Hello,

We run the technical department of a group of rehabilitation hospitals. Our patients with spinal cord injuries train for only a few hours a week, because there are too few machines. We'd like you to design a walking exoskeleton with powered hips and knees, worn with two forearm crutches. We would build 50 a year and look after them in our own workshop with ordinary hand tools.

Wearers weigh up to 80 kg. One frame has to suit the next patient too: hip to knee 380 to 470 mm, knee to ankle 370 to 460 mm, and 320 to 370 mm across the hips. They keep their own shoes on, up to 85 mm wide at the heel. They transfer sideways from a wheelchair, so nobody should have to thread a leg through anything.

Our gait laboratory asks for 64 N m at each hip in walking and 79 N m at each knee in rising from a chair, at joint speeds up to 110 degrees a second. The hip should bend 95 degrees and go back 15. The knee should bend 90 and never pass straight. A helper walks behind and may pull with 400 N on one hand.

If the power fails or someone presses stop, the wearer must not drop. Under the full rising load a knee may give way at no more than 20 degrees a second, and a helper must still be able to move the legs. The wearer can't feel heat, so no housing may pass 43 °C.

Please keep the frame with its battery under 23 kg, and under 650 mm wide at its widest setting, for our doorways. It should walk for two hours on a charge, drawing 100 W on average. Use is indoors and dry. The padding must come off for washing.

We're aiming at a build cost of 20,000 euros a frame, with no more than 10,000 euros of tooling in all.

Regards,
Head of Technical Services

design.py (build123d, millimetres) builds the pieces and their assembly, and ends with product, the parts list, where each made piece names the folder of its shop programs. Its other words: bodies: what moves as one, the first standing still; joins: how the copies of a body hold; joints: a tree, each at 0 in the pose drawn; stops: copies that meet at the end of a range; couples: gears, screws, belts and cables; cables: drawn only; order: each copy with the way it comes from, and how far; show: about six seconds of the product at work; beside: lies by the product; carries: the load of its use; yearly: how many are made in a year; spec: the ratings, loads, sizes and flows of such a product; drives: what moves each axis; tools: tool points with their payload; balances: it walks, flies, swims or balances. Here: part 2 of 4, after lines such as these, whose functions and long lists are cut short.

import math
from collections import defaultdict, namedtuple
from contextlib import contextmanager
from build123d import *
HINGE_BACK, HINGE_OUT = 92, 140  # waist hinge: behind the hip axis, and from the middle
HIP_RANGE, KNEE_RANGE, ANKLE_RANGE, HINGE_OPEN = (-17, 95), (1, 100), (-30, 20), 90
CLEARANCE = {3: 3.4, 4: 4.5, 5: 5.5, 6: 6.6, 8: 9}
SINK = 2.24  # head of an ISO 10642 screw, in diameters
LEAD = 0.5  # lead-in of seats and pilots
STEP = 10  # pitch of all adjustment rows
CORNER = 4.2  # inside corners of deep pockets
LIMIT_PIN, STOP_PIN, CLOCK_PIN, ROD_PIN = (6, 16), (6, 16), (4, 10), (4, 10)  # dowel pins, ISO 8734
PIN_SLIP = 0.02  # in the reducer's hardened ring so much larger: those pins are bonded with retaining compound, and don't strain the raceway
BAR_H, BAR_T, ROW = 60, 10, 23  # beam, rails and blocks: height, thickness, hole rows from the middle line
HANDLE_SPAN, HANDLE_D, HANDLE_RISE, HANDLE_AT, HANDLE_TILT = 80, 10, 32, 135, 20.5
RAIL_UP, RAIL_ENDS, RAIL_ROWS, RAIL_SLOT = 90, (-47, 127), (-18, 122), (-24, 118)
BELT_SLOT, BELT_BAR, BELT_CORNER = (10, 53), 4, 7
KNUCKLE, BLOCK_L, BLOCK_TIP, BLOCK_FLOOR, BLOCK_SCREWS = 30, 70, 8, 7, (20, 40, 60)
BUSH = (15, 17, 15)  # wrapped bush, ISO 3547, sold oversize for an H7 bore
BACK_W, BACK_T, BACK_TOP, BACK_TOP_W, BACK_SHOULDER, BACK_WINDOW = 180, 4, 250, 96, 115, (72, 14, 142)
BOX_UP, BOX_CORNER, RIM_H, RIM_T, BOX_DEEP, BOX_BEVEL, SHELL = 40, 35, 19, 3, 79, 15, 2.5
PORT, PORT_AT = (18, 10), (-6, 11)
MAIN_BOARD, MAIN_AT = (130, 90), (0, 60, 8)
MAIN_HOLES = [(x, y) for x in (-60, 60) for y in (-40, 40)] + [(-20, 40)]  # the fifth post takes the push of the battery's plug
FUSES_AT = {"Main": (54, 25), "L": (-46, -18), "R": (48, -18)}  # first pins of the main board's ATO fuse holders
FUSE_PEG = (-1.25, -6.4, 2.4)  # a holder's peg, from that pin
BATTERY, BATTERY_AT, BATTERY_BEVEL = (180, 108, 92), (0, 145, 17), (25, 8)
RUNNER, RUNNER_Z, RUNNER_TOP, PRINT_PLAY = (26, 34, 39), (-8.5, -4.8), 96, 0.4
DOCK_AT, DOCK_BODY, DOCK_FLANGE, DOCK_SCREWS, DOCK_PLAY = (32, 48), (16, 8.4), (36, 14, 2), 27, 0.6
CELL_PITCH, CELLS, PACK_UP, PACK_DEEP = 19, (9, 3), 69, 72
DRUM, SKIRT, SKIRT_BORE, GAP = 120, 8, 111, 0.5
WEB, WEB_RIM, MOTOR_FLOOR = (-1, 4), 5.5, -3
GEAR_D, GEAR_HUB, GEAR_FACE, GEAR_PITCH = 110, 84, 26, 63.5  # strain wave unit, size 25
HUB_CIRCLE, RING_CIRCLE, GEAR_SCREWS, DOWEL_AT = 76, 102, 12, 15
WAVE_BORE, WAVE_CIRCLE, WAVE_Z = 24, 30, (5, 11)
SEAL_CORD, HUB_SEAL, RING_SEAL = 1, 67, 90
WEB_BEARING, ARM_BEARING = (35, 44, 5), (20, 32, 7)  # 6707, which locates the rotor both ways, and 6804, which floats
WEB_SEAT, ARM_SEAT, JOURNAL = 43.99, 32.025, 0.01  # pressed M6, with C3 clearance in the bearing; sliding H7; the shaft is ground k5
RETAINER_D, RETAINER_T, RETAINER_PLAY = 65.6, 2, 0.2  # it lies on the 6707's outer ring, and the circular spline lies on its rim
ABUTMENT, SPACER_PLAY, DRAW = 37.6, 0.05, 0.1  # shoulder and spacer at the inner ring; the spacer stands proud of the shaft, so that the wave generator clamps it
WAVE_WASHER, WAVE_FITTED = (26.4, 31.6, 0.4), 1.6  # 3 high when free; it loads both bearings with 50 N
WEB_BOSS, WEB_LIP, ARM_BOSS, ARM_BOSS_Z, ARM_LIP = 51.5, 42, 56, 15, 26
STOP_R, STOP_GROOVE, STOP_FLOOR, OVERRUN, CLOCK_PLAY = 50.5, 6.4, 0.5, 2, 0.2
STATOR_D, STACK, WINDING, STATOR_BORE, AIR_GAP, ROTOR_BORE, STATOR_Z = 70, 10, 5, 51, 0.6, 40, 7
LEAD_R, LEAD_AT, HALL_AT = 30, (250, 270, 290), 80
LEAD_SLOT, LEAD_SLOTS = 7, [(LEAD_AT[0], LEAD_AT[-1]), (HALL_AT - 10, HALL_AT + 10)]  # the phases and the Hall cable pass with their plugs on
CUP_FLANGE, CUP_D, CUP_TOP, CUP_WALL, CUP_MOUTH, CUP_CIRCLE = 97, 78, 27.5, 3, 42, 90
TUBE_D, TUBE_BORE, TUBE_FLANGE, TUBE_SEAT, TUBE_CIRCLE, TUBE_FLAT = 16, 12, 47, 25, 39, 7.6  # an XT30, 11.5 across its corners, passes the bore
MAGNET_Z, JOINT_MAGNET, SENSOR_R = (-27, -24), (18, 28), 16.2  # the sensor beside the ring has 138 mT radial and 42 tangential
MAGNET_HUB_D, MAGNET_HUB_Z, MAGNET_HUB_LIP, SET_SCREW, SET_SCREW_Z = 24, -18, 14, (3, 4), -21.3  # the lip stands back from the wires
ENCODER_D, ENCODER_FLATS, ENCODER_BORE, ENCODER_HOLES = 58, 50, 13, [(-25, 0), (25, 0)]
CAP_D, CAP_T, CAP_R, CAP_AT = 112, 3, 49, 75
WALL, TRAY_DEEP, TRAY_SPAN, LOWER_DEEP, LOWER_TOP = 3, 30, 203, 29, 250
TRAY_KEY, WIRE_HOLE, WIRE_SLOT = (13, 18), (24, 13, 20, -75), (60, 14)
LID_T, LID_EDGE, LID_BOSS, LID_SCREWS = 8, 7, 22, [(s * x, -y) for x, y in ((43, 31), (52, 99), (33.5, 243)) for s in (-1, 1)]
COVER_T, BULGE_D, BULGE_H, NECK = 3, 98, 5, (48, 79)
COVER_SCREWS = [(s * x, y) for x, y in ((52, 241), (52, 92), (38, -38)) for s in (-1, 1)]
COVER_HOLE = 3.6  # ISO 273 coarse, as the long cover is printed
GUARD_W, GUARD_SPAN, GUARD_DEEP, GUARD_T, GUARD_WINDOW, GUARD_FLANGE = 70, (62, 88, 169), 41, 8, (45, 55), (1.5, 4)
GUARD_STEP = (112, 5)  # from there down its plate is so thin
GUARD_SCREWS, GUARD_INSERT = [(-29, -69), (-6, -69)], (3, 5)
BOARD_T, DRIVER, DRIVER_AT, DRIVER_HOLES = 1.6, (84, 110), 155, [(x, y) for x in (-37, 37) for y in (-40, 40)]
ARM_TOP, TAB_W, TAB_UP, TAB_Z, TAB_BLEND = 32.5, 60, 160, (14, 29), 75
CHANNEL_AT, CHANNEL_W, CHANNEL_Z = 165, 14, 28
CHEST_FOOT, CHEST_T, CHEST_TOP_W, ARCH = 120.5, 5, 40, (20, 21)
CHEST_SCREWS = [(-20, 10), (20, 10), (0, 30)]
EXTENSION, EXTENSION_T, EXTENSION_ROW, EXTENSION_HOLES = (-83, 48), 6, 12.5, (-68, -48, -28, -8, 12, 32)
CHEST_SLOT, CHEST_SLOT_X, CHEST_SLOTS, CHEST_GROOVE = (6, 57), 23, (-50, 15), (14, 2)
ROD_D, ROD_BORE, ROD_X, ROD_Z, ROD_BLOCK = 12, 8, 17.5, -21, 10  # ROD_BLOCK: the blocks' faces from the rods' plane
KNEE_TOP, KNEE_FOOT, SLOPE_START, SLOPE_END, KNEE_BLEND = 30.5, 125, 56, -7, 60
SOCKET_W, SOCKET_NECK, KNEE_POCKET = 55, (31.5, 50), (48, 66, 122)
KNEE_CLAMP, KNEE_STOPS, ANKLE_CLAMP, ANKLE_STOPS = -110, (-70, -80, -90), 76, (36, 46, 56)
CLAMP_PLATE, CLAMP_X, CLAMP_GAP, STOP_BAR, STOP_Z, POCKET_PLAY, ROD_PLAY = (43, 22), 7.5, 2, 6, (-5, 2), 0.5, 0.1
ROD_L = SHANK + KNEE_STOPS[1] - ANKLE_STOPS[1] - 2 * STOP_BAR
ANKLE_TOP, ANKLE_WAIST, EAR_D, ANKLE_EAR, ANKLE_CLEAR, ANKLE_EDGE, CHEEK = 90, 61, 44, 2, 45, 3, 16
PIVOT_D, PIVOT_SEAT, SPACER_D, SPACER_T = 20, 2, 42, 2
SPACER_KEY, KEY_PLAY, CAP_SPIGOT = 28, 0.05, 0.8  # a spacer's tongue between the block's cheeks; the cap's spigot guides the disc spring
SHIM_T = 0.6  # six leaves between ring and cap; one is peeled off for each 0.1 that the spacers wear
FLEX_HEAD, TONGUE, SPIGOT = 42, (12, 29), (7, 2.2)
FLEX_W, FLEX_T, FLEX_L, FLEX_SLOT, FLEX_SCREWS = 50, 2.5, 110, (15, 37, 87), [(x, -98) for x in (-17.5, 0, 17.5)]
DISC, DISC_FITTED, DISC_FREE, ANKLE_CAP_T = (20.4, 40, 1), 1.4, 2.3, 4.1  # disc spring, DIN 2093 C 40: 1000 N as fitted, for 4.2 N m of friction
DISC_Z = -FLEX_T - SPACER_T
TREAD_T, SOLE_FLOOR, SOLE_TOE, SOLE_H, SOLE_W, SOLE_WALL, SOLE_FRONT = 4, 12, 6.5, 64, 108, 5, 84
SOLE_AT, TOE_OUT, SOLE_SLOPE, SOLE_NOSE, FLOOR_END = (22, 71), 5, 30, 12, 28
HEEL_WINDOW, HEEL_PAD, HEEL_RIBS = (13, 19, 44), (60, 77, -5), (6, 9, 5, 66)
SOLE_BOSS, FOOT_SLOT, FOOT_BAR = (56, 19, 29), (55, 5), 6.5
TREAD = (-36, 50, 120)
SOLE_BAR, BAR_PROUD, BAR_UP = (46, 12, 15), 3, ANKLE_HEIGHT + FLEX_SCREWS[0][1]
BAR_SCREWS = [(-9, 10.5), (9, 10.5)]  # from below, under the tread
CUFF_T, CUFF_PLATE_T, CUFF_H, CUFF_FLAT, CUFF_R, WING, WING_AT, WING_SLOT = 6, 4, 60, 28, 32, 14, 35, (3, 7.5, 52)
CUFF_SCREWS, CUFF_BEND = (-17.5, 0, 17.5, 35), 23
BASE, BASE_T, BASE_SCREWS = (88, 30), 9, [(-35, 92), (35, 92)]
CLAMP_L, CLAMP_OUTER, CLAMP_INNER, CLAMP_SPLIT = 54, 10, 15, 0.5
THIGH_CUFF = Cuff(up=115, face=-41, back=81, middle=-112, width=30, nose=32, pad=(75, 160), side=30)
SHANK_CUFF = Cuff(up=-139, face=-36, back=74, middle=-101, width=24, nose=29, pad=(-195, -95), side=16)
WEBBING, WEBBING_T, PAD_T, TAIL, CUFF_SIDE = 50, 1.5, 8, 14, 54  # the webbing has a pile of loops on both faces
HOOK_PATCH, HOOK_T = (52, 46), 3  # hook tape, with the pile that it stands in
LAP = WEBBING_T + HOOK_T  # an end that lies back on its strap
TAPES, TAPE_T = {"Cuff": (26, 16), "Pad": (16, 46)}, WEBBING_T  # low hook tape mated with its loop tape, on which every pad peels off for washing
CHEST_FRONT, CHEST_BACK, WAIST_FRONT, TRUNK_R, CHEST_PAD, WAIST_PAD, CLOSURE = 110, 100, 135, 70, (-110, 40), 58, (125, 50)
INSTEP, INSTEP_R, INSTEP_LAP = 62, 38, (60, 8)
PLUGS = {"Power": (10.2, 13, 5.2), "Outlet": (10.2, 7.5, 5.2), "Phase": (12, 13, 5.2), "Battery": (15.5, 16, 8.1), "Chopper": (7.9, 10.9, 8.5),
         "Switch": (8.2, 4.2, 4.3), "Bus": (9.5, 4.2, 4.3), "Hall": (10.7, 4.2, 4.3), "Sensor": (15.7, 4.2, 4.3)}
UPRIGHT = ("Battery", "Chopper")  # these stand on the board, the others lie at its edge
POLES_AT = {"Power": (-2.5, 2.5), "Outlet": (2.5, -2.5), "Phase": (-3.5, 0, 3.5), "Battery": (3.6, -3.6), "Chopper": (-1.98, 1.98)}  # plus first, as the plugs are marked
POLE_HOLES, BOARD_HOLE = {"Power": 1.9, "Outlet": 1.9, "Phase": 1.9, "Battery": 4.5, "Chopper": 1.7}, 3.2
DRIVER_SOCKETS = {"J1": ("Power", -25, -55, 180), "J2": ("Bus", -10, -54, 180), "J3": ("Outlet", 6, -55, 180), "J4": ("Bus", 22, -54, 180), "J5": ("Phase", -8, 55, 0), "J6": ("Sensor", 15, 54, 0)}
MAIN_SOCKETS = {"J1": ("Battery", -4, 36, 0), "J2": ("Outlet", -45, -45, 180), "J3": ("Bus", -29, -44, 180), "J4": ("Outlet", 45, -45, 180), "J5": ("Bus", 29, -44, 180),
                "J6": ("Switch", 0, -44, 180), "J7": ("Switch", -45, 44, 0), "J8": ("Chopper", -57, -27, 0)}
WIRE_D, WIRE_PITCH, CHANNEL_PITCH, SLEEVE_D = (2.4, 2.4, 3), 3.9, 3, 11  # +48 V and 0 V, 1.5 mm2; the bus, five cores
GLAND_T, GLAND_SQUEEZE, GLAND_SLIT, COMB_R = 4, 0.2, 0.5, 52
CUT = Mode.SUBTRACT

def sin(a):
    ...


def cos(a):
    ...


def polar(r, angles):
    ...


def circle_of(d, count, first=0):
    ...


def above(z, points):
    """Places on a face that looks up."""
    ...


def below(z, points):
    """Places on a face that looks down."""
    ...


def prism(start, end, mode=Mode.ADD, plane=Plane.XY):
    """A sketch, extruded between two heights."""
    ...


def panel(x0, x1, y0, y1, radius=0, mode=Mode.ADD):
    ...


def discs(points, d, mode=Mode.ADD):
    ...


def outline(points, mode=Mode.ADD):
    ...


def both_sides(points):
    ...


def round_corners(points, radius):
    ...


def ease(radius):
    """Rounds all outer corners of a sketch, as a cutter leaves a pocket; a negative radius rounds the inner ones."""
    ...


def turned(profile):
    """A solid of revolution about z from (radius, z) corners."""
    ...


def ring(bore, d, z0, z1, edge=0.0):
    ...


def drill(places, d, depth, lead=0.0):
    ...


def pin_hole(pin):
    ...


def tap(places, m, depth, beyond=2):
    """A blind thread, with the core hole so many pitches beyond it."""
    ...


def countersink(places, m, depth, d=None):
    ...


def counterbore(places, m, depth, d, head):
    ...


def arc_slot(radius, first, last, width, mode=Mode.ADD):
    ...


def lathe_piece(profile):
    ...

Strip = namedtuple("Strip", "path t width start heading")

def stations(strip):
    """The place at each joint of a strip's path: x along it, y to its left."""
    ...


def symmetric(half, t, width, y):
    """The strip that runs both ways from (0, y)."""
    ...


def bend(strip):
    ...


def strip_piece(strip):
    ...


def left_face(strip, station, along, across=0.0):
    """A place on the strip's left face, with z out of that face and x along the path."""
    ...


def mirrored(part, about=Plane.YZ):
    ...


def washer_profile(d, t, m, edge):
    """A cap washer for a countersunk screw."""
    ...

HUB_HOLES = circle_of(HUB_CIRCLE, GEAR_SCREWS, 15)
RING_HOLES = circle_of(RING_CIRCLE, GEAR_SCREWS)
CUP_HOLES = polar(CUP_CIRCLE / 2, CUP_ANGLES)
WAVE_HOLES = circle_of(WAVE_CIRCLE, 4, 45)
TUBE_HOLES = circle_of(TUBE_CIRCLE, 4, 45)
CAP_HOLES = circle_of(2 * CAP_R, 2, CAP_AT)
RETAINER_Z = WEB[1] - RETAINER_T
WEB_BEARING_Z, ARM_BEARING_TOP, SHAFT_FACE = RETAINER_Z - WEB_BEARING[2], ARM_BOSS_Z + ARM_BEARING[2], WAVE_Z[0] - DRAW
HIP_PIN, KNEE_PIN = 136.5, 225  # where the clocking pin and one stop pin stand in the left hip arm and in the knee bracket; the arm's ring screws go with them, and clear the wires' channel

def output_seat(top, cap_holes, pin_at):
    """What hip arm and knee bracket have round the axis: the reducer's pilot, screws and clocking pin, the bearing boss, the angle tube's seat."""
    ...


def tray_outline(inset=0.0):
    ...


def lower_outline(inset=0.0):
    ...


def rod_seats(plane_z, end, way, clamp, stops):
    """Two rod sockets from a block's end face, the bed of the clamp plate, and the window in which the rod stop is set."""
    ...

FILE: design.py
def make_knee_bracket():
    """y up from the knee axis, z outward."""
    flank = both_sides([(SOCKET_W / 2, -KNEE_FOOT), (SOCKET_NECK[0], -SOCKET_NECK[1])])
    with BuildPart() as bracket:
        with prism(SKIRT + GAP, KNEE_TOP):
            Circle(DRUM / 2)
            outline(flank)
            round_corners(flank[1:3], KNEE_BLEND)
        with prism(ROD_Z - ROD_BLOCK, SKIRT + GAP):
            outline(flank)
            Circle(DRUM / 2 + 1, mode=CUT)
            round_corners(flank[1:3], 4)
        with prism(-DRUM / 2, DRUM / 2, CUT, Plane.YZ):
            outline([(-SLOPE_START, KNEE_TOP), (-KNEE_FOOT, KNEE_TOP), (-KNEE_FOOT, SLOPE_END)])
        with prism(ROD_Z + ROD_BLOCK, KNEE_TOP, CUT):
            panel(-KNEE_POCKET[0] / 2, KNEE_POCKET[0] / 2, -KNEE_POCKET[1], -KNEE_POCKET[2], 5.2)
        output_seat(KNEE_TOP, CAP_HOLES + [(-x, y) for x, y in CAP_HOLES], KNEE_PIN)
        rod_seats(ROD_Z, -KNEE_FOOT, -1, KNEE_CLAMP, KNEE_STOPS)
    return bracket.part


# The motor cup, the motor and the boards are drawn with z away from the web, and the driver toward -y.
STATOR_SEAT = STATOR_D + 0.05  # bonded
MOTOR_CUP = [(STATOR_SEAT / 2 + LEAD, -WEB[0]), (CUP_FLANGE / 2 - 0.33, -WEB[0]), (CUP_FLANGE / 2 - 0.03, 0.3 - WEB[0]), (CUP_FLANGE / 2 - 0.03, WALL - WEB[0]), (CUP_D / 2, WALL - WEB[0]),
             (CUP_D / 2, CUP_TOP - 1), (CUP_D / 2 - 1, CUP_TOP), (CUP_MOUTH / 2, CUP_TOP), (CUP_MOUTH / 2, CUP_TOP - CUP_WALL), (STATOR_D / 2 - 1, CUP_TOP - CUP_WALL),
             (STATOR_D / 2 - 1, STATOR_Z + STACK), (STATOR_SEAT / 2, STATOR_Z + STACK), (STATOR_SEAT / 2, LEAD - WEB[0])]


def make_motor_cup():
    with BuildPart() as cup:
        add(turned(MOTOR_CUP))
        drill(above(WALL - WEB[0], CUP_HOLES), CLEARANCE[3], WALL)
        with prism(CUP_TOP - CUP_WALL, CUP_TOP, CUT):
            for first, last in LEAD_SLOTS:
                arc_slot(LEAD_R, first, last, LEAD_SLOT)
        drill(above(CUP_TOP, ENCODER_HOLES), 3, CUP_WALL)
    return cup.part


ROTOR_SEAT, ROTOR_COLLAR, ROTOR_HOLLOW, SHAFT_BORE = ROTOR_BORE - 0.03, 41.2, 29, TUBE_D + 1
WEB_JOURNAL, ARM_JOURNAL = WEB_BEARING[0] + JOURNAL, ARM_BEARING[0] + JOURNAL
ROTOR_END = -STATOR_Z - STACK - 2
ROTOR_SHAFT = [(ROTOR_HOLLOW / 2, ROTOR_END), (ROTOR_SEAT / 2 - LEAD, ROTOR_END), (ROTOR_SEAT / 2, ROTOR_END + LEAD), (ROTOR_SEAT / 2, 2 - STATOR_Z), (ROTOR_COLLAR / 2, 2 - STATOR_Z),
               (ROTOR_COLLAR / 2, WEB_BEARING_Z - 0.6), (ABUTMENT / 2, WEB_BEARING_Z - 0.6), (ABUTMENT / 2, WEB_BEARING_Z), (WEB_JOURNAL / 2, WEB_BEARING_Z),
               (WEB_JOURNAL / 2, SHAFT_FACE - 0.3), (WEB_JOURNAL / 2 - 0.3, SHAFT_FACE), (WAVE_BORE / 2 - 0.02, SHAFT_FACE), (WAVE_BORE / 2 - 0.02, ARM_BOSS_Z - LEAD),
               (WAVE_BORE / 2 - 0.52, ARM_BOSS_Z), (ARM_JOURNAL / 2, ARM_BOSS_Z), (ARM_JOURNAL / 2, ARM_BEARING_TOP - LEAD), (ARM_JOURNAL / 2 - LEAD, ARM_BEARING_TOP),
               (SHAFT_BORE / 2, ARM_BEARING_TOP), (SHAFT_BORE / 2, -STATOR_Z), (ROTOR_HOLLOW / 2, -STATOR_Z)]
WAVE_THREAD = 7


def make_rotor_shaft():
    with BuildPart() as shaft:
        add(turned(ROTOR_SHAFT))
        tap(above(SHAFT_FACE, WAVE_HOLES), 3, WAVE_THREAD)
    return shaft.part


ROTOR_SPACER = ring(WEB_BEARING[0] + SPACER_PLAY, ABUTMENT, 0, WAVE_Z[0] - RETAINER_Z)


def make_rotor_spacer():
    """The wave generator's screws clamp the web bearing's inner ring between it and the shaft's shoulder."""
    return lathe_piece(ROTOR_SPACER)


def make_bearing_retainer():
    """Keeps the web bearing's outer ring on the stand's lip, against the wave generator's thrust of 100 N."""
    with BuildPart() as retainer:
        with prism(0, RETAINER_T):
            Circle(RETAINER_D / 2)
            Circle((WEB_LIP - LEAD) / 2, mode=CUT)
    return retainer.part


TUBE_END, TUBE_TOP, TUBE_R = MAGNET_Z[0] + 1, TUBE_SEAT + 2.5, TUBE_D / 2 - 0.02
ANGLE_TUBE = [(TUBE_BORE / 2, TUBE_END + LEAD), (TUBE_BORE / 2 + LEAD, TUBE_END), (TUBE_R - 0.3, TUBE_END), (TUBE_R, TUBE_END + 0.3), (TUBE_R, TUBE_SEAT),
              (TUBE_FLANGE / 2 - 0.37, TUBE_SEAT), (TUBE_FLANGE / 2 - 0.07, TUBE_SEAT + 0.3), (TUBE_FLANGE / 2 - 0.07, TUBE_TOP), (TUBE_BORE / 2 + 3, TUBE_TOP), (TUBE_BORE / 2, TUBE_TOP - 3)]


def make_angle_tube():
    """Brings the output's angle to the encoder board, and keeps the wires off the spinning shaft."""
    with BuildPart() as tube:
        add(turned(ANGLE_TUBE))
        countersink(above(TUBE_TOP, TUBE_HOLES), 3, TUBE_TOP - TUBE_SEAT)
        with prism(TUBE_END, MAGNET_HUB_Z, CUT):  # the flat for the magnet hub's set screw
            panel(-TUBE_D, TUBE_D, -TUBE_D, -TUBE_FLAT)
    return tube.part


MAGNET_SEAT = JOINT_MAGNET[0] - 0.04  # bonded
MAGNET_HUB = [(MAGNET_HUB_LIP / 2 + 0.4, MAGNET_Z[0]), (MAGNET_SEAT / 2 - 0.3, MAGNET_Z[0]), (MAGNET_SEAT / 2, MAGNET_Z[0] + 0.3), (MAGNET_SEAT / 2, MAGNET_Z[1]), (MAGNET_HUB_D / 2, MAGNET_Z[1]),
              (MAGNET_HUB_D / 2, MAGNET_HUB_Z), (TUBE_D / 2 + 0.3, MAGNET_HUB_Z), (TUBE_D / 2, MAGNET_HUB_Z - 0.3), (TUBE_D / 2, TUBE_END), (MAGNET_HUB_LIP / 2, TUBE_END), (MAGNET_HUB_LIP / 2, MAGNET_Z[0] + 0.4)]
SET_SCREW_AT = Pos(0, -MAGNET_HUB_D / 2, SET_SCREW_Z) * Rot(90, 0, 0)


def make_magnet_hub():
    """Comes off the angle tube when a joint is opened, and goes back at the same angle."""
    with BuildPart() as hub:
        add(turned(MAGNET_HUB))
        drill([SET_SCREW_AT], SET_SCREW[0], MAGNET_HUB_D / 2)
    return hub.part


CAP_SUNK = 0.8


def make_joint_cap():
    with BuildPart() as cap:
        with prism(0, CAP_T):
            Circle(CAP_D / 2)
        fillet(cap.edges().group_by(Axis.Z)[-1], CAP_T - 0.5)
        countersink(above(CAP_T - CAP_SUNK, CAP_HOLES), 3, CAP_T)
        with prism(CAP_T - CAP_SUNK, CAP_T, CUT):  # the screws lie in notches that open to the rim
            with PolarLocations(CAP_D / 2, len(CAP_HOLES), CAP_AT):
                SlotCenterToCenter(CAP_D - 2 * CAP_R, SINK * 3 + PRINT_PLAY)
    return cap.part


LID_SEAT = 3.2


def make_thigh_lid():
    """z outward from the tray's rim."""
    with BuildPart() as room:
        with prism(-1, LID_T - SHELL):
            tray_outline(WALL + 1.8)
        fillet(room.edges().group_by(Axis.Z)[-1], 3)
    with BuildPart() as lid:
        with prism(0, LID_T):
            tray_outline()
        fillet(lid.edges().group_by(Axis.Z)[-1], LID_EDGE)
        with prism(-2, 0):  # lip
            tray_outline(WALL + PRINT_PLAY)
        add(room.part, mode=CUT)
        with prism(-2, 0, CUT):
            tray_outline(WALL + 1.8)
        with prism(0, LID_T - SHELL + 0.5):
            discs(LID_SCREWS, 10)
        with prism(LID_BOSS - TRAY_DEEP, 0):
            discs(LID_SCREWS, 6.6)
        for depth, inset in ((5, 0.4), (TRAY_KEY[1] - PRINT_PLAY, 2)):  # the tongue that keys it
            with prism(-depth, 0):
                panel(PRINT_PLAY - TRAY_KEY[0] / 2, TRAY_KEY[0] / 2 - PRINT_PLAY, DRUM / 2 - WALL - 1.5, DRUM / 2 - inset)
        counterbore(above(LID_T, LID_SCREWS), 3, LID_T + TRAY_DEEP - LID_BOSS, 6, LID_SEAT)
    return lid.part


def keyhole(inset):
    Circle(BULGE_D / 2 - inset)
    panel(inset - NECK[0] / 2, NECK[0] / 2 - inset, 0, NECK[1] - inset, 7 - inset)
    ease(-4 - inset)


def make_inner_cover_left():
    """Closes the lower stand; the bulge clears the encoder and the motor's wires. z = 0 lies on the stand."""
    with BuildPart() as cover:
        with prism(-COVER_T, 0):
            lower_outline()
        fillet(cover.edges().group_by(Axis.Z)[0], 2)
        with prism(-COVER_T - BULGE_H, -COVER_T):
            keyhole(0)
        fillet(cover.edges().group_by(Axis.Z)[0], 2.5)
        with prism(2 - COVER_T - BULGE_H, 0, CUT):
            keyhole(SHELL)
        with prism(0, 2.5):  # ribs
            with Locations((0, DRIVER_AT + 12)):
                with GridLocations(50, 0, 2, 1):
                    Rectangle(2, 125)
                with GridLocations(0, 40, 1, 3):
                    Rectangle(DRUM - 4 * WALL, 2)
        countersink(below(-COVER_T, COVER_SCREWS), 3, COVER_T, COVER_HOLE)
        drill(above(0, BASE_SCREWS), 10 + 2 * PRINT_PLAY, COVER_T)
    return cover.part


def make_inner_cover_right():
    return mirrored(make_inner_cover_left())


def make_cable_guard():
    """Leads the wires from the upper stand toward the lower one, and shields them from the thigh."""
    top, foot, end = GUARD_SPAN
    with BuildPart() as guard:
        with prism(0, GUARD_DEEP):
            panel(-GUARD_W / 2, GUARD_W / 2, -top, -foot, 4)
        with prism(GUARD_DEEP - GUARD_T, GUARD_DEEP):
            panel(-GUARD_W / 2, GUARD_W / 2, -top, -end, 4)
        fillet(guard.edges().group_by(Axis.Z)[-1], 1.5)
        with prism(0, GUARD_FLANGE[1]):
            panel(-GUARD_W / 2 - GUARD_FLANGE[0], GUARD_W / 2 + GUARD_FLANGE[0], -top, -foot - GUARD_FLANGE[0], 4)
        with prism(0, GUARD_DEEP - GUARD_T, CUT):
            panel(SHELL - GUARD_W / 2, GUARD_W / 2 - SHELL, -top - SHELL, SHELL - foot, 2)
        with prism(8, GUARD_DEEP - GUARD_T, CUT):
            panel(4 - GUARD_W / 2, GUARD_W / 2 - 4, -top - 10, -foot)
        with prism(0, GUARD_DEEP - GUARD_T):
            discs(GUARD_SCREWS, 10)
        with prism(GUARD_DEEP - GUARD_T, GUARD_DEEP - GUARD_STEP[1], CUT):
            panel(-GUARD_W, GUARD_W, -GUARD_STEP[0], -end)
        with prism(GUARD_DEEP - GUARD_T, GUARD_DEEP, CUT):
            panel(-GUARD_WINDOW[0] / 2, GUARD_WINDOW[0] / 2, 4 - end, 4 - end + GUARD_WINDOW[1], 2)
        drill(below(0, GUARD_SCREWS), GUARD_INSERT[0] + 1, GUARD_INSERT[1] + 3)
    return guard.part


def gland(size, radius, at):
    """Squeezed into an opening; the wires are laid in through its slit, and gripped."""
    with BuildPart() as rubber:
        with prism(-GLAND_T / 2, GLAND_T / 2):
            RectangleRounded(size[0] + 2 * GLAND_SQUEEZE, size[1] + 2 * GLAND_SQUEEZE, radius)
            for k, d in enumerate(WIRE_D):
                discs([(at + (k - 1) * WIRE_PITCH, 0)], d, CUT)
            panel(-size[0], at + WIRE_PITCH, -GLAND_SLIT / 2, GLAND_SLIT / 2, mode=CUT)
    return rubber.part


def make_port_gland():
    return gland(PORT, PORT[1] / 2, 0)


def make_knee_gland():
    return gland((WIRE_SLOT[0], LOWER_DEEP - WIRE_SLOT[1]), 0.5, -WIRE_HOLE[2])


def make_wire_comb():
    """The hip's cap presses it onto the wires in the arm's channel. y up from the channel's floor."""
    with BuildPart() as comb:
        with prism(-GLAND_T / 2, GLAND_T / 2):
            panel(-CHANNEL_W / 2, CHANNEL_W / 2, 0, ARM_TOP - CHANNEL_Z + 0.5)
            panel(-1.5 * CHANNEL_PITCH, 1.5 * CHANNEL_PITCH, -WIRE_D[2], WIRE_D[2], 1, CUT)
    return comb.part


def board(size, holes_at, sockets):
    with BuildPart() as bare:
        with prism(0, BOARD_T):
            RectangleRounded(*size, 3)
            discs(holes_at, BOARD_HOLE, CUT)
            for kind, x, y, turn in sockets.values():
                if kind in POLES_AT:
                    behind = 0 if kind in UPRIGHT else PLUGS[kind][1] * cos(turn)
                    discs([(x + pole, y - behind) for pole in POLES_AT[kind]], POLE_HOLES[kind], CUT)
    return bare.part


def make_driver_board():
    return board(DRIVER, DRIVER_HOLES, DRIVER_SOCKETS)


def make_main_board():
    with BuildPart() as bare:
        add(board(MAIN_BOARD, MAIN_HOLES, MAIN_SOCKETS))
        drill([Pos(*at, BOARD_T) * Pos(*FUSE_PEG[:2]) for at in FUSES_AT.values()], FUSE_PEG[2], BOARD_T)
    return bare.part


def make_encoder_board():
    with BuildPart() as bare:
        with prism(0, BOARD_T):
            Circle(ENCODER_D / 2)
            Rectangle(2 * ENCODER_D, ENCODER_FLATS, mode=Mode.INTERSECT)
            Circle(ENCODER_BORE / 2, mode=CUT)
            discs(ENCODER_HOLES, BOARD_HOLE, CUT)
    return bare.part


# ================================================================ Chest plates

CHEST = Strip([43, (22.5, 10), 70.5, (22.5, -14), 58.5], CHEST_T, TAB_W, (0, 0), 0)  # x up, y inward
CHEST_END = stations(CHEST)[-1]
CHEST_LOWER = [left_face(CHEST, 0, y, x) for x, y in CHEST_SCREWS]
CHEST_UPPER = [left_face(CHEST, -1, y, s * EXTENSION_ROW) * Pos(0, 0, -CHEST_T) * Rot(180, 0, 0) for y in EXTENSION_HOLES[1:4] for s in (-1, 1)]


def make_chest_plate():
    knee, neck, top = (stations(CHEST)[k].position.X for k in (2, 3, 5))
    with BuildPart() as plate:
        bend(CHEST)
        with prism(-40, 40, Mode.INTERSECT, Plane.XZ):
            outline([(y, x) for x, y in both_sides([(TAB_W / 2, 0), (TAB_W / 2, knee), (CHEST_TOP_W / 2, neck), (CHEST_TOP_W / 2, top + CHEST_T)])])
            round_corners([(0, s * TAB_W / 2) for s in (-1, 1)], 3)
            panel(-ARCH[0], ARCH[1], -ARCH[0] / 2, ARCH[0] / 2, "round", CUT)
        fillet(plate.edges().filter_by(lambda e: abs(e.length - CHEST_T) < 0.01).sort_by(Axis.X)[-2:], 6)
        countersink(CHEST_LOWER + CHEST_UPPER, 5, CHEST_T)
    return plate.part


def make_chest_extension():
    """y up from the chest plate's top; z = 0 lies on that plate."""
    with BuildPart() as plate:
        with prism(0, EXTENSION_T):
            panel(-TAB_W / 2, TAB_W / 2, *EXTENSION, 5)
            with Locations(*[(s * CHEST_SLOT_X, y) for s in (-1, 1) for y in CHEST_SLOTS]):
                SlotOverall(CHEST_SLOT[1], CHEST_SLOT[0], rotation=90, mode=CUT)
        with prism(0, CHEST_GROOVE[1], CUT):
            panel(-CHEST_GROOVE[0] / 2, CHEST_GROOVE[0] / 2, EXTENSION[0] + 4, EXTENSION[1] - 4, "round")
        drill(above(EXTENSION_T, [(s * EXTENSION_ROW, y) for s in (-1, 1) for y in EXTENSION_HOLES]), 5, EXTENSION_T)
    return plate.part


# ================================================================ Shank, ankle, sole

ROD_HOLE, ROD_INSETS = ROD_PIN[0] + 2 * ROD_PLAY, [stop - STOP_BAR - KNEE_CLAMP for stop in KNEE_STOPS]


def rod_profile(length):
    return ring(ROD_BORE, ROD_D - 0.04, 0, length, LEAD)


def rod_holes(length):
    return [Pos(0, -ROD_D / 2, z) * Rot(90, 0, 0) for inset in ROD_INSETS for z in (inset, length - inset)]


def make_shank_rod(length=ROD_L):
    """Any rod of the set. The holes in one wall take the clamps' pins, one for each place of the rod stop."""
    with BuildPart() as rod:
        add(turned(rod_profile(length)))
        drill(rod_holes(length), ROD_HOLE, ROD_D / 2)
    return rod.part


def make_rod_clamp():
    """Its pins take the rods' pull. z from the rods' plane."""
    with BuildPart() as clamp:
        with prism(-ROD_BLOCK, -CLAMP_GAP):
            RectangleRounded(*CLAMP_PLATE, 3)
        with prism(-CLAMP_PLATE[1], CLAMP_PLATE[1], CUT, Plane.XZ):
            discs(both_sides([(ROD_X, 0)]), ROD_D - 0.04)
        drill(above(0, both_sides([(CLAMP_X, 0)])), 5, ROD_BLOCK)
        drill(above(0, both_sides([(ROD_X, 0)])), pin_hole(ROD_PIN), ROD_BLOCK)
    return clamp.part


def make_rod_stop():
    """The rods' ends stand on it; its three places at each end bridge the steps of the rod set, so that the shank is set from 350 to 490."""
    with BuildPart() as stop:
        with prism(*STOP_Z):
            panel(-CLAMP_PLATE[0] / 2, CLAMP_PLATE[0] / 2, 0, STOP_BAR, 2.5)
            SlotOverall(3 * STOP_BAR, 2 * STOP_BAR)
            ease(-3.2)
        countersink(below(STOP_Z[0], [(0, 0)]), 4, STOP_Z[1] - STOP_Z[0])
    return stop.part


ANKLE_SWING, ANKLE_MIDDLE = (ANKLE_RANGE[1] - ANKLE_RANGE[0]) / 2, sum(ANKLE_RANGE) / 2


def between_cheeks(play=0.0):
    """The fan that the spring plate's tongue sweeps."""
    return both_sides([tuple((Rot(0, 0, -ANKLE_SWING) * Pos(TONGUE[0] / 2 - play, y)).position)[:2] for y in (0, TONGUE[1] + 9)])


def make_ankle_block():
    """y up from the pivot, z outward from the rods' plane. The spring plate's tongue stops flat on the two cheeks above the ear."""
    waist = (SOCKET_W / 2, ANKLE_WAIST)
    touch = polar(EAR_D / 2, [math.degrees(math.atan2(waist[1], waist[0]) - math.acos(EAR_D / 2 / math.hypot(*waist)))])[0]
    with BuildPart() as block:
        with prism(-ROD_BLOCK, ROD_BLOCK):
            Circle(EAR_D / 2)
            outline(both_sides([touch, waist, (SOCKET_W / 2, ANKLE_TOP)]))
            round_corners(both_sides([waist]), 100)
        fillet(block.edges().group_by(Axis.Z)[-1].filter_by(lambda e: e.center().Y < ANKLE_TOP - 1), ANKLE_EDGE)
        with prism(-ROD_BLOCK, ANKLE_EAR, CUT):
            Circle(ANKLE_CLEAR / 2)
            panel(-ANKLE_CLEAR, ANKLE_CLEAR, -ANKLE_CLEAR, CHEEK)
            outline(between_cheeks())
        rod_seats(0, ANKLE_TOP, 1, ANKLE_CLAMP, ANKLE_STOPS)
        drill(below(ANKLE_EAR, [(0, 0)]), PIVOT_D, PIVOT_SEAT, 0.3)
        drill([Pos(0, 0, ROD_BLOCK)], 5, ROD_BLOCK)
    return block.part


def make_spring_plate():
    """Pivots at the ankle and bends sideways. x rearward."""
    tongue, root = Rot(0, 0, ANKLE_MIDDLE), math.sqrt(FLEX_HEAD ** 2 - TONGUE[0] ** 2) / 2
    with BuildPart() as plate:
        with prism(-FLEX_T, 0):
            Circle(FLEX_HEAD / 2)
            panel(-FLEX_W / 2, FLEX_W / 2, -FLEX_L, 0)
            round_corners(both_sides([(FLEX_W / 2, -FLEX_L)]), 4)
            round_corners(both_sides([(FLEX_W / 2, 0)]), 3)
            with Locations(tongue):
                panel(-TONGUE[0] / 2, TONGUE[0] / 2, 0, TONGUE[1], 1)
            round_corners([(tongue * Pos(x, y)).position for x, y in both_sides([(TONGUE[0] / 2, root)])], 1.5)
            panel(-FLEX_SLOT[0] / 2, FLEX_SLOT[0] / 2, -FLEX_SLOT[1], -FLEX_SLOT[2], "round", CUT)
            Circle(PIVOT_D / 2, mode=CUT)
            discs(FLEX_SCREWS, CLEARANCE[5], CUT)
            discs(FLEX_SCREWS[::2], SPIGOT[0] + 0.1, CUT)
    return plate.part


PIVOT_JOURNAL = PIVOT_D - 0.05
PIVOT_RING = ring(CLEARANCE[5], PIVOT_JOURNAL, DISC_Z - DISC_FITTED + CAP_SPIGOT + SHIM_T, ANKLE_EAR + PIVOT_SEAT, LEAD)
ANKLE_CAP = [(CLEARANCE[5] / 2, -CAP_SPIGOT), (PIVOT_JOURNAL / 2 - 0.2, -CAP_SPIGOT), (PIVOT_JOURNAL / 2, 0.2 - CAP_SPIGOT), (PIVOT_JOURNAL / 2, 0), *washer_profile(EAR_D, ANKLE_CAP_T, 5, 1.5)[1:]]


def make_pivot_ring():
    return lathe_piece(PIVOT_RING)


def make_ankle_spacer():
    """Its tongue keys it to the block: only the spring plate's flat faces slide, and the disc spring's outer edge stands still on it."""
    with BuildPart() as spacer:
        with prism(0, SPACER_T):
            outline(between_cheeks(KEY_PLAY))
            Circle(SPACER_KEY, mode=Mode.INTERSECT)
            Circle(SPACER_D / 2)
            fillet(vertices().filter_by(lambda corner: corner.Y > CHEEK / 2), 1)
            Circle(PIVOT_D / 2 + 0.1, mode=CUT)
    return spacer.part


def make_ankle_cap():
    return lathe_piece(ANKLE_CAP)


HEEL = Pos(*SOLE_AT) * Rot(0, 0, TOE_OUT)  # middle of the heel's arc in the left sole
SLOPE = Pos(-SOLE_FRONT, TREAD_T + SOLE_NOSE) * Rot(0, 0, SOLE_SLOPE) * Pos(0, SOLE_NOSE)  # along the side walls' sloping edge
FOOT_SLOT_AT = FOOT_SLOT[0] / 2 + 2


def make_sole_left():
    r, side = SOLE_W / 2, Plane(HEEL * Location(Plane.XZ))
    with BuildPart() as sole:
        with prism(TREAD_T, SOLE_H, plane=Plane(HEEL)):
            Circle(r)
            panel(-SOLE_FRONT - SOLE_NOSE, 0, -r, r)
        with prism(-r, r, Mode.INTERSECT, side):
            corner = SLOPE.position.X + (SOLE_H - SLOPE.position.Y) * cos(SOLE_SLOPE) / sin(SOLE_SLOPE)
            discs([(-SOLE_FRONT, TREAD_T + SOLE_NOSE)], 2 * SOLE_NOSE)
            outline([(-SOLE_FRONT, TREAD_T), (r - 18, TREAD_T), (r + 1, 15), (r + 1, SOLE_H), (corner, SOLE_H), (SLOPE.position.X, SLOPE.position.Y)])
            round_corners([(corner, SOLE_H)], 40)
        with BuildPart(mode=CUT):  # room for the shoe; the floor thins toward the toes and is open under the heel's rim
            with prism(0, SOLE_H, plane=Plane(HEEL)):
                Circle(r - SOLE_WALL)
                panel(-2 * SOLE_FRONT, 0, SOLE_WALL - r, r - SOLE_WALL)
            with prism(-r, r, CUT, side):
                outline([(-SOLE_FRONT - 6, 0), (FLOOR_END, 0), (FLOOR_END, SOLE_FLOOR), (-HEEL_PAD[0] * 0.7, SOLE_FLOOR), (-SOLE_FRONT - 6, SOLE_TOE)])
        with prism(-r, r, CUT, side):
            panel(HEEL_WINDOW[0], 2 * r, *HEEL_WINDOW[1:], "round")
            with Locations(SLOPE):
                panel(FOOT_SLOT_AT - FOOT_SLOT[0] / 2, FOOT_SLOT_AT + FOOT_SLOT[0] / 2, -FOOT_BAR, -FOOT_BAR - FOOT_SLOT[1], "round")
        with prism(SOLE_FLOOR, SOLE_FLOOR + 1, plane=Plane(HEEL * Pos(HEEL_PAD[2], 0))):
            RectangleRounded(*HEEL_PAD[:2], 4)
        with prism(SOLE_FLOOR + 1, SOLE_FLOOR + 2.5, plane=Plane(HEEL * Pos(HEEL_PAD[2], 0))):
            with GridLocations(HEEL_RIBS[1], 0, HEEL_RIBS[0], 1):
                SlotOverall(HEEL_RIBS[3], HEEL_RIBS[2], rotation=90)
        with prism(TREAD_T, SOLE_BOSS[2]):
            outline([(-SOLE_BOSS[0] / 2, BAR_PROUD), (SOLE_BOSS[0] / 2, BAR_PROUD), (SOLE_BOSS[0] / 2, SOLE_BOSS[1] + 1), (-SOLE_BOSS[0] / 2, SOLE_BOSS[1] - 4)])
        with prism(0, -SOLE_BAR[2], CUT, Plane.XZ):
            with Locations((0, BAR_UP)):
                RectangleRounded(SOLE_BAR[0] + PRINT_PLAY, SOLE_BAR[1] + PRINT_PLAY, 3)
        countersink(below(TREAD_T, BAR_SCREWS), 5, BAR_UP - TREAD_T)
    return sole.part


def make_sole_right():
    return mirrored(make_sole_left(), Plane.XZ)


def make_sole_bar():
    """Bonded and screwed into the sole: the spring plate is clamped on metal, and two spigots take the ankle's moment off its screws."""
    with BuildPart() as bar:
        with prism(-SOLE_BAR[2], 0):
            RectangleRounded(*SOLE_BAR[:2], 3)
        spigots = [(x, 0) for x, _ in FLEX_SCREWS[::2]]
        with prism(0, SPIGOT[1]):
            discs(spigots, SPIGOT[0])
        tap(above(SPIGOT[1], spigots), 5, 10 + SPIGOT[1])
        tap([Pos()], 5, 10)
        drill([Pos(x, SOLE_BAR[1] / 2, -y) * Rot(-90, 0, 0) for x, y in BAR_SCREWS], 5, SOLE_BAR[1])
    return bar.part

def make_tread():
    with BuildPart() as tread:
        with prism(-TREAD_T / 2, TREAD_T / 2):
            outline([(TREAD[0], BAR_PROUD), (SOLE_BOSS[0] / 2, BAR_PROUD), (SOLE_BOSS[0] / 2, SOLE_BOSS[1]), (TREAD[1], SOLE_BOSS[1] + 12), (TREAD[1] - 5, TREAD[2] - 3), (TREAD[0] - 8, TREAD[2] - 3)])
            fillet(vertices(), 3)
    return tread.part


# ================================================================ Cuffs and straps

def cuff_arm_strip(cuff):
    """x rearward, y inward from the face that it is screwed to."""
    reach = cuff.face - cuff.middle + 18 - CUFF_T / 2 - CUFF_BEND
    return Strip([cuff.nose + cuff.back + CUFF_T / 2 - CUFF_BEND, (CUFF_BEND, 90), reach], CUFF_T, cuff.width, (-cuff.nose, CUFF_T / 2), 0)


def cuff_arm_holes(cuff):
    strip = cuff_arm_strip(cuff)
    return [left_face(strip, 0, cuff.nose + x) for x in CUFF_SCREWS], [left_face(strip, -1, -8 - STEP * k) for k in range(4)]


def cuff_arm(cuff):
    sunk, tapped = cuff_arm_holes(cuff)
    with BuildPart() as arm:
        bend(cuff_arm_strip(cuff))
        with prism(-200, 200, Mode.INTERSECT, Plane.XZ):
            panel(-cuff.nose, 200, -cuff.width / 2, cuff.width / 2, "round")
        countersink(sunk, 5, CUFF_T)
        drill(tapped, 4, CUFF_T)
    return arm.part


def make_thigh_cuff_arm():
    return cuff_arm(THIGH_CUFF)


def make_shank_cuff_arm():
    return cuff_arm(SHANK_CUFF)


CUFF_PLATE = symmetric([CUFF_FLAT / 2, (CUFF_R + CUFF_PLATE_T / 2, WING_AT), WING], CUFF_PLATE_T, CUFF_H, -CUFF_PLATE_T / 2)  # y forward
CUFF_PLATE_HOLES = [left_face(CUFF_PLATE, 2, CUFF_FLAT / 2 + k * STEP) for k in (-1, 0, 1)]


def make_cuff_plate():
    with BuildPart() as plate:
        bend(CUFF_PLATE)
        fillet(plate.edges().filter_by(lambda e: abs(e.length - CUFF_PLATE_T) < 0.01).group_by(lambda e: round(abs(e.center().X)))[-1], 4)
        for wing in (left_face(CUFF_PLATE, 4, 0), left_face(CUFF_PLATE, 1, 0) * Rot(0, 0, 180)):
            with prism(0, -CUFF_PLATE_T, CUT, Plane(wing)):
                panel(*WING_SLOT[:2], -WING_SLOT[2] / 2, WING_SLOT[2] / 2, 2.2)
        countersink(CUFF_PLATE_HOLES, 4, CUFF_PLATE_T)
    return plate.part


BASE_EARS = [(x, y - THIGH_CUFF.up) for x, y in BASE_SCREWS]


def make_cuff_base():
    """z = 0 lies on the lower stand's posts."""
    with BuildPart() as base:
        with prism(-BASE_T, 0):
            RectangleRounded(*BASE, 6)
            for x, y in BASE_EARS:
                panel(x - 9, x + 9, y - 9, 9, "round")
            ease(-CORNER)
        countersink(below(-BASE_T, BASE_EARS), 5, BASE_T)
        drill(above(0, [(x, 0) for x in (-CUFF_SCREWS[-1], *CUFF_SCREWS)]), 5, BASE_T)
    return base.part


def clamp_half(thick):
    """y from the rods' plane, z along the rods."""
    with prism(-SHANK_CUFF.width / 2, SHANK_CUFF.width / 2):
        panel(-CLAMP_L / 2, CLAMP_L / 2, CLAMP_SPLIT, thick)
        round_corners(both_sides([(CLAMP_L / 2, thick)]), 5)
        discs(both_sides([(ROD_X, 0)]), ROD_D - 0.04, CUT)


def clamp_face(thick, xs):
    return [Pos(x, thick, 0) * Rot(-90, 0, 0) for x in xs]


def make_cuff_clamp_outer():
    with BuildPart() as half:
        clamp_half(CLAMP_OUTER)
        countersink(clamp_face(CLAMP_OUTER, (-CLAMP_X, CLAMP_X)), 5, CLAMP_OUTER)
    return half.part


def make_cuff_clamp_inner():
    with BuildPart() as half:
        clamp_half(CLAMP_INNER)
        drill(clamp_face(CLAMP_INNER, (-CLAMP_X, CLAMP_X, *CUFF_SCREWS[:3])), 5, CLAMP_INNER)
    return half.part


def cuff_strips(cuff):
    """The pad, open in front, and the strap round it, whose ends loop through the plate's slots and close on the strap."""
    radius, wing, front_flat = CUFF_R - WEBBING_T, WING + 3, PAD_T + 1  # the pad lies on its tapes in the middle, and on the strap's loops at the wings
    half = CUFF_FLAT / 2 + radius * sin(WING_AT) + wing * cos(WING_AT) + cuff.side * (1 - sin(WING_AT))
    front = half - front_flat
    depth = WEBBING_T + radius * (1 - cos(WING_AT)) + wing * sin(WING_AT) + cuff.side * cos(WING_AT) + CUFF_SIDE + front
    pad = symmetric([CUFF_FLAT / 2, (radius - PAD_T / 2, WING_AT), wing, (cuff.side - PAD_T / 2, 90 - WING_AT), CUFF_SIDE, (front - PAD_T / 2, 90), PAD_T],
                    PAD_T, cuff.pad[1] - cuff.pad[0], WEBBING_T + PAD_T / 2)
    loop, bar = CUFF_PLATE_T + WEBBING_T, WING + 3 - WING_SLOT[1]
    tighter = (loop - LAP) / (1 - sin(WING_AT))
    end = [bar, (cuff.side + WEBBING_T / 2 + loop - tighter, 90 - WING_AT), CUFF_SIDE + tighter * cos(WING_AT), (front + WEBBING_T / 2 + LAP, 45), 3]
    strap = symmetric([front_flat, (front + WEBBING_T / 2, -90), CUFF_SIDE, (cuff.side + WEBBING_T / 2, WING_AT - 90), bar, (loop / 2, 180), *end], WEBBING_T, WEBBING, depth + WEBBING_T / 2)
    return pad, strap


def trunk_strap(bar, thick, front, reach):
    """Half a belt: from a loop round the bar of a plate, forward and round to the middle. y inward from the plate's inner face.
    There it is folded back on itself; unfolded, it is 130 to 150 longer, for the widest setting of the waist."""
    across = reach - TRUNK_R - WEBBING_T - LAP / 2
    return Strip([TAIL, ((thick + WEBBING_T) / 2, -180), front - TRUNK_R - bar, (TRUNK_R, 90), across, (LAP / 2, -180), across, (TRUNK_R + LAP, -CLOSURE[1]), 5],
                 WEBBING_T, WEBBING, (bar + TAIL, -thick - WEBBING_T / 2), 180)


def trunk_pad(start, front, reach, height):
    inside = (WEBBING_T + PAD_T) / 2 + TAPE_T
    return Strip([front - TRUNK_R - start, (TRUNK_R - inside, 90), reach - TRUNK_R - WEBBING_T / 2], PAD_T, height, (start, WEBBING_T / 2 + inside), 0)


CHEST_BAR, WAIST_BAR = CHEST_SLOT_X + CHEST_SLOT[0] / 2, -RAIL_ENDS[0] - BELT_BAR
CHEST_REACH, WAIST_REACH, FOOT_LOOP = 137, HINGE_OUT + KNUCKLE / 2 - 3, SOLE_WALL + WEBBING_T
INSTEP_FLAT, FOOT_SLACK = SOLE_W / 2 - SOLE_WALL - WEBBING_T / 2 - INSTEP_R, (FOOT_LOOP - LAP) / (1 - sin(INSTEP_LAP[0]))
STRIPS = {
    "Thigh pad": cuff_strips(THIGH_CUFF)[0], "Thigh strap": cuff_strips(THIGH_CUFF)[1],
    "Shank pad": cuff_strips(SHANK_CUFF)[0], "Shank strap": cuff_strips(SHANK_CUFF)[1],
    "Chest strap": trunk_strap(CHEST_BAR, EXTENSION_T, CHEST_FRONT, CHEST_REACH), "Back strap": trunk_strap(CHEST_BAR, EXTENSION_T, CHEST_BACK, CHEST_REACH),
    "Waist strap": trunk_strap(WAIST_BAR, BAR_T, WAIST_FRONT, WAIST_REACH),
    "Chest pad": trunk_pad(CHEST_BAR - 2, CHEST_FRONT, CHEST_REACH - 2, CHEST_PAD[1] - CHEST_PAD[0]), "Waist pad": trunk_pad(WAIST_BAR + 6, WAIST_FRONT, WAIST_REACH, WAIST_PAD),
    "Closure tab": Strip([CLOSURE[0], (TRUNK_R + LAP + WEBBING_T, -CLOSURE[1]), 3], WEBBING_T, WEBBING - 2, (0, CLOSURE[0]), -90),
    "Back tab": Strip([CLOSURE[0]], WEBBING_T, WEBBING - 2, (0, CLOSURE[0]), -90),
    "Foot strap": symmetric([INSTEP_FLAT, (INSTEP_R, -90), INSTEP - INSTEP_R, (FOOT_LOOP / 2, 180), INSTEP - INSTEP_R - FOOT_SLACK * cos(INSTEP_LAP[0]),
                             (INSTEP_R + LAP + FOOT_SLACK, 90 - INSTEP_LAP[0]), (INSTEP_R + LAP, INSTEP_LAP[0]), INSTEP_LAP[1]], WEBBING_T, WEBBING - 2, INSTEP),
    "Foot hooks": Strip([INSTEP_LAP[1], (INSTEP_R + LAP / 2, -INSTEP_LAP[0])], HOOK_T, HOOK_PATCH[1], (INSTEP_FLAT - INSTEP_LAP[1], INSTEP + LAP / 2), 0),
}


def make_thigh_pad():
    return strip_piece(STRIPS["Thigh pad"])


def make_thigh_strap():
    return strip_piece(STRIPS["Thigh strap"])


def make_shank_pad():
    return strip_piece(STRIPS["Shank pad"])


def make_shank_strap():
    return strip_piece(STRIPS["Shank strap"])


def make_chest_strap():
    return strip_piece(STRIPS["Chest strap"])


def make_back_strap():
    return strip_piece(STRIPS["Back strap"])


def make_waist_strap():
    return strip_piece(STRIPS["Waist strap"])


def make_chest_pad():
    return strip_piece(STRIPS["Chest pad"])


def make_waist_pad():
    return strip_piece(STRIPS["Waist pad"])


def make_closure_tab():
    return strip_piece(STRIPS["Closure tab"])


def make_back_tab():
    return strip_piece(STRIPS["Back tab"])


def make_foot_strap():
    return strip_piece(STRIPS["Foot strap"])


def make_foot_hooks():
    return strip_piece(STRIPS["Foot hooks"])


def make_hook_patch():
    with BuildPart() as patch:
        with prism(0, HOOK_T):
            Rectangle(*HOOK_PATCH)
    return patch.part


def make_hook_and_loop(kind):
    with BuildPart() as tape:
        with prism(0, TAPE_T):
            Rectangle(*TAPES[kind])
    return tape.part


# ================================================================ Bought: fasteners, bearings, seals

CAP_HEADS, BUTTON_HEADS, KEYS = {3: 5.5, 4: 7, 5: 8.5, 6: 10}, {3: (5.7, 1.65), 5: (9.5, 2.75)}, {3: 2, 4: 2.5, 5: 3, 6: 4, 8: 5}


def screw_shank(m, length):
    return [(0, -length), (0.4 * m, -length), (m / 2, 0.1 * m - length)]


def key_socket(across, top, depth):
    with prism(top - depth, top, CUT):
        RegularPolygon(across / 2, 6, major_radius=False)


def make_cap_screw(m, length):
    r = CAP_HEADS[m] / 2
    with BuildPart() as screw:
        add(turned([*screw_shank(m, length), (m / 2, 0), (r, 0), (r, 0.9 * m), (r - 0.1 * m, m), (0, m)]))
        key_socket(KEYS.get(m + 1, 5), m, 0.55 * m)
    return screw.part


def make_sunk_screw(m, length):
    with BuildPart() as screw:
        add(turned([*screw_shank(m, length), (m / 2, (1 - SINK) * m / 2), (SINK * m / 2, 0), (0, 0)]))
        key_socket(KEYS[m], 0, 0.44 * m)
    return screw.part


def make_button_screw(m, length):
    d, h = BUTTON_HEADS[m]
    with BuildPart() as screw:
        add(turned([*screw_shank(m, length), (m / 2, 0), (d / 2, 0), (d / 2, 0.15 * h), (0.45 * d, 0.4 * h), (0.34 * d, 0.78 * h), (0.21 * d, h), (0, h)]))
        key_socket(KEYS[m], h, 0.6 * h)
    return screw.part


def make_set_screw(m, length):
    with BuildPart() as screw:
        add(turned([*screw_shank(m, length), (m / 2, 0), (0, 0)]))
        key_socket(m / 2, 0, m / 2)
    return screw.part


def make_tapping_screw(d=2.9, length=9.5, head=(5.5, 2.4)):
    with BuildPart() as screw:
        add(turned([(0, -length), (0.3, -length), (d / 2, 0.8 * d - length), (d / 2, 0), (head[0] / 2, 0), (head[0] / 2, head[1] - 1), (head[0] / 3, head[1]), (0, head[1])]))
        with prism(head[1] / 2, head[1], CUT):
            Rectangle(d, 0.7)
            Rectangle(0.7, d)
    return screw.part


def make_insert(m, length):
    return lathe_piece(ring(m, m + 1, -length, 0))


def make_dowel_pin(d, length):
    return lathe_piece([(0, 0), (d / 2 - 0.2, 0), (d / 2, 0.6), (d / 2, length - 0.3), (d / 2 - 0.3, length), (0, length)])


def make_bush():
    return lathe_piece(ring(BUSH[0], BUSH[1], 0, BUSH[2], 0.3))


RACE = 1 / 3


def raceway(bore, d, width, play=0.0):
    r, ridge = (bore + RACE * (d - bore)) / 2 + play, width / 6
    return [(r, 0), (r, width / 2 - ridge), (r + ridge, width / 2), (r, width / 2 + ridge), (r, width)]


def make_inner_ring(bore, d, width):
    return lathe_piece([(bore / 2, 0), *raceway(bore, d, width), (bore / 2, width)])


def make_outer_ring(bore, d, width):
    return lathe_piece([*ring(bore, d, 0, width, 0.3)[1:-1], *raceway(bore, d, width, 0.02)[::-1]])


def make_o_ring(bore):
    with BuildPart() as seal:
        Torus((bore + SEAL_CORD) / 2, SEAL_CORD / 2)
    return seal.part


def make_ankle_shim():
    return lathe_piece(ring(CLEARANCE[5], PIVOT_D - 0.2, 0, SHIM_T))


def make_wave_washer():
    bore, d, t = WAVE_WASHER
    rims = [Edge.make_spline([(*polar(r, [a])[0], (WAVE_FITTED - t) / 2 * (1 + cos(3 * a))) for a in range(0, 360, 10)], periodic=True) for r in (bore / 2, d / 2)]
    with BuildPart() as washer:
        extrude(Face.make_surface_from_curves(*rims), amount=t, dir=(0, 0, 1))
    return washer.part


def make_disc_spring():
    """Its outer edge stands on z = 0."""
    # It has its free height here; in the ankle it is pressed down to DISC_FITTED
    bore, d, t = DISC
    with BuildPart() as disc:
        with BuildSketch(Plane.XZ):
            outline([(d / 2, 0), (d / 2, t), (bore / 2, DISC_FREE), (bore / 2, DISC_FREE - t)])
            fillet(vertices(), 0.12 * t)
        revolve(axis=Axis.Z)
    return disc.part


HANDLE_THREAD = 12


def make_handle():
    half, bend_r = HANDLE_SPAN / 2, 1.2 * HANDLE_D
    with BuildPart() as handle:
        with BuildLine(Plane.XZ) as path:
            FilletPolyline((-half, 0), (-half, HANDLE_RISE), (half, HANDLE_RISE), (half, 0), radius=bend_r)
        with BuildSketch():
            discs([(-half, 0)], HANDLE_D)
        sweep(path=path.line)
        tap(below(0, both_sides([(half, 0)])), 5, HANDLE_THREAD)
    return handle.part


# ================================================================ Bought: reducer, motor, encoder ring

HUB_TOP, RING_FOOT, ROLLERS, FLEXSPLINE_T, SEAL_GROOVE = 24, 6, (15, 3), 0.75, (1.4, 0.8)
HUB_THREAD, RING_THREAD, DOWEL_DEPTH, CLOCK_DEPTH = 9, 13, 11, 6


def roller_track(r):
    return [(r, ROLLERS[0] - ROLLERS[1]), (r + ROLLERS[1], ROLLERS[0]), (r, ROLLERS[0] + ROLLERS[1])]


def seal_groove(bore, z0, z1):
    add(turned(ring(bore + SEAL_CORD - SEAL_GROOVE[0], bore + SEAL_CORD + SEAL_GROOVE[0], z0, z1)), mode=CUT)


def make_circular_spline():
    """It is also the inner ring of the reducer's crossed roller bearing."""
    teeth, r = GEAR_PITCH / 2 + 0.05, GEAR_HUB / 2 - 0.01
    with BuildPart() as hub:
        add(turned([(teeth, WEB[1]), (r - 0.3, WEB[1]), (r, WEB[1] + 0.3), *roller_track(r), (r, HUB_TOP), (teeth + 1, HUB_TOP), (teeth + 1, WAVE_Z[1]), (teeth, WAVE_Z[1])]))
        seal_groove(HUB_SEAL, WEB[1], WEB[1] + SEAL_GROOVE[1])
        tap(below(WEB[1], HUB_HOLES), 4, HUB_THREAD)
    return hub.part


def make_flexspline():
    """Its brim is fast to the outer ring of the crossed roller bearing."""
    teeth, race, r, brim = GEAR_PITCH / 2, GEAR_HUB / 2 + 0.04, GEAR_D / 2 - 0.015, GEAR_FACE - 1.5
    with BuildPart() as hat:
        add(turned([(teeth - FLEXSPLINE_T, WAVE_Z[0]), (teeth, WAVE_Z[0]), (teeth, brim), (race, brim), *roller_track(race)[::-1], (race, RING_FOOT), (r, RING_FOOT),
                    (r, GEAR_FACE - 0.3), (r - 0.3, GEAR_FACE), (teeth - FLEXSPLINE_T, GEAR_FACE)]))
        seal_groove(RING_SEAL, GEAR_FACE - SEAL_GROOVE[1], GEAR_FACE)
        tap(above(GEAR_FACE, RING_HOLES), 4, RING_THREAD)
        drill(below(RING_FOOT, circle_of(2 * STOP_R, 2, DOWEL_AT)), STOP_PIN[0] + PIN_SLIP, DOWEL_DEPTH + 0.5)
        drill(above(GEAR_FACE, polar(STOP_R, [DOWEL_AT])), CLOCK_PIN[0] + PIN_SLIP, CLOCK_DEPTH + 0.5)
    return hat.part


def make_wave_generator():
    with BuildPart() as plug:
        add(turned(ring(WAVE_BORE, GEAR_PITCH - 2 * FLEXSPLINE_T - 0.1, *WAVE_Z, 0.3)))
        drill(above(WAVE_Z[1], WAVE_HOLES), CLEARANCE[3], WAVE_Z[1] - WAVE_Z[0])
    return plug.part


COILS, POLES, STATOR_RIM, PHASE_D, LEAD_STUB, HALL_TOP = 18, 20, 2, 1.8, 2.5, 2
COIL_TOP = STACK + WINDING


def make_stator_stack():
    with BuildPart() as stack:
        with prism(0, STACK):
            Circle(STATOR_D / 2)
            Circle(STATOR_BORE / 2, mode=CUT)
            with PolarLocations(STATOR_BORE / 2, COILS):
                Rectangle(2.4, 1.2, mode=CUT)
    return stack.part


def make_stator_windings():
    inner, outer, edge = STATOR_BORE / 2 + 1.3, STATOR_D / 2 - STATOR_RIM, 0.3 * WINDING
    with BuildPart() as windings:
        for foot, top in ((0, -WINDING), (STACK, COIL_TOP)):
            shoulder = top - math.copysign(edge, top)
            add(turned([(inner, foot), (outer, foot), (outer, shoulder), (outer - edge, top), (inner + edge, top), (inner, shoulder)]))
            with prism(top, (top + 3 * foot) / 4, CUT):
                with PolarLocations(LEAD_R, COILS):
                    Rectangle(outer - inner + 2, 1)
    return windings.part


def make_motor_leads():
    """The phases' first millimetres, and the board of the Hall sensors and the thermistor."""
    with BuildPart() as leads:
        with prism(COIL_TOP, COIL_TOP + LEAD_STUB):
            discs(polar(LEAD_R, [a - HALL_AT for a in LEAD_AT]), PHASE_D)
        with prism(COIL_TOP, COIL_TOP + 1.2):
            Circle(LEAD_R + 2)
            Circle(STATOR_BORE / 2 + 0.4, mode=CUT)
            panel(-STATOR_D, 0, -STATOR_D, STATOR_D, mode=CUT)
        with prism(STACK + 0.2, COIL_TOP + 1):
            with Locations(*[Rot(0, 0, k * 240 / POLES) * Pos(STATOR_BORE / 2 + 0.65, 0) for k in (-1, 0, 1)]):
                Rectangle(1, 2.8)
        with prism(COIL_TOP, COIL_TOP + HALL_TOP):
            panel(LEAD_R - 0.6, LEAD_R + 0.6, -3.4, 3.4)
    return leads.part


def make_motor_rotor():
    r = STATOR_BORE / 2 - AIR_GAP
    with BuildPart() as rotor:
        with prism(-2, STACK + 2):
            Circle(r)
            Circle(ROTOR_BORE / 2, mode=CUT)
            with PolarLocations(r, POLES):
                Rectangle(1.1 * (r - ROTOR_BORE / 2), 0.5, mode=CUT)
    return rotor.part


def make_magnet_ring(size):
    return lathe_piece(ring(*size, *MAGNET_Z))


# ================================================================ Bought: supply, switches, plugs

PACK_L, PACK_H = CELLS[0] * CELL_PITCH, CELLS[1] * CELL_PITCH
DOCK_FACE, DOCK_PINS, DOCK_TAIL, DOCK_TONGUE = (BATTERY_AT[1] - BOX_UP - BACK_W / 2 - DOCK_PLAY) / 2, 3.6, 11, (12, 5, 5)


def make_cell_pack():
    """Cells in their holders, with the protection board, in shrink wrap."""
    with BuildPart() as pack:
        with prism(0, PACK_DEEP):
            RectangleRounded(PACK_L, PACK_H, CELL_PITCH / 2)
    return pack.part
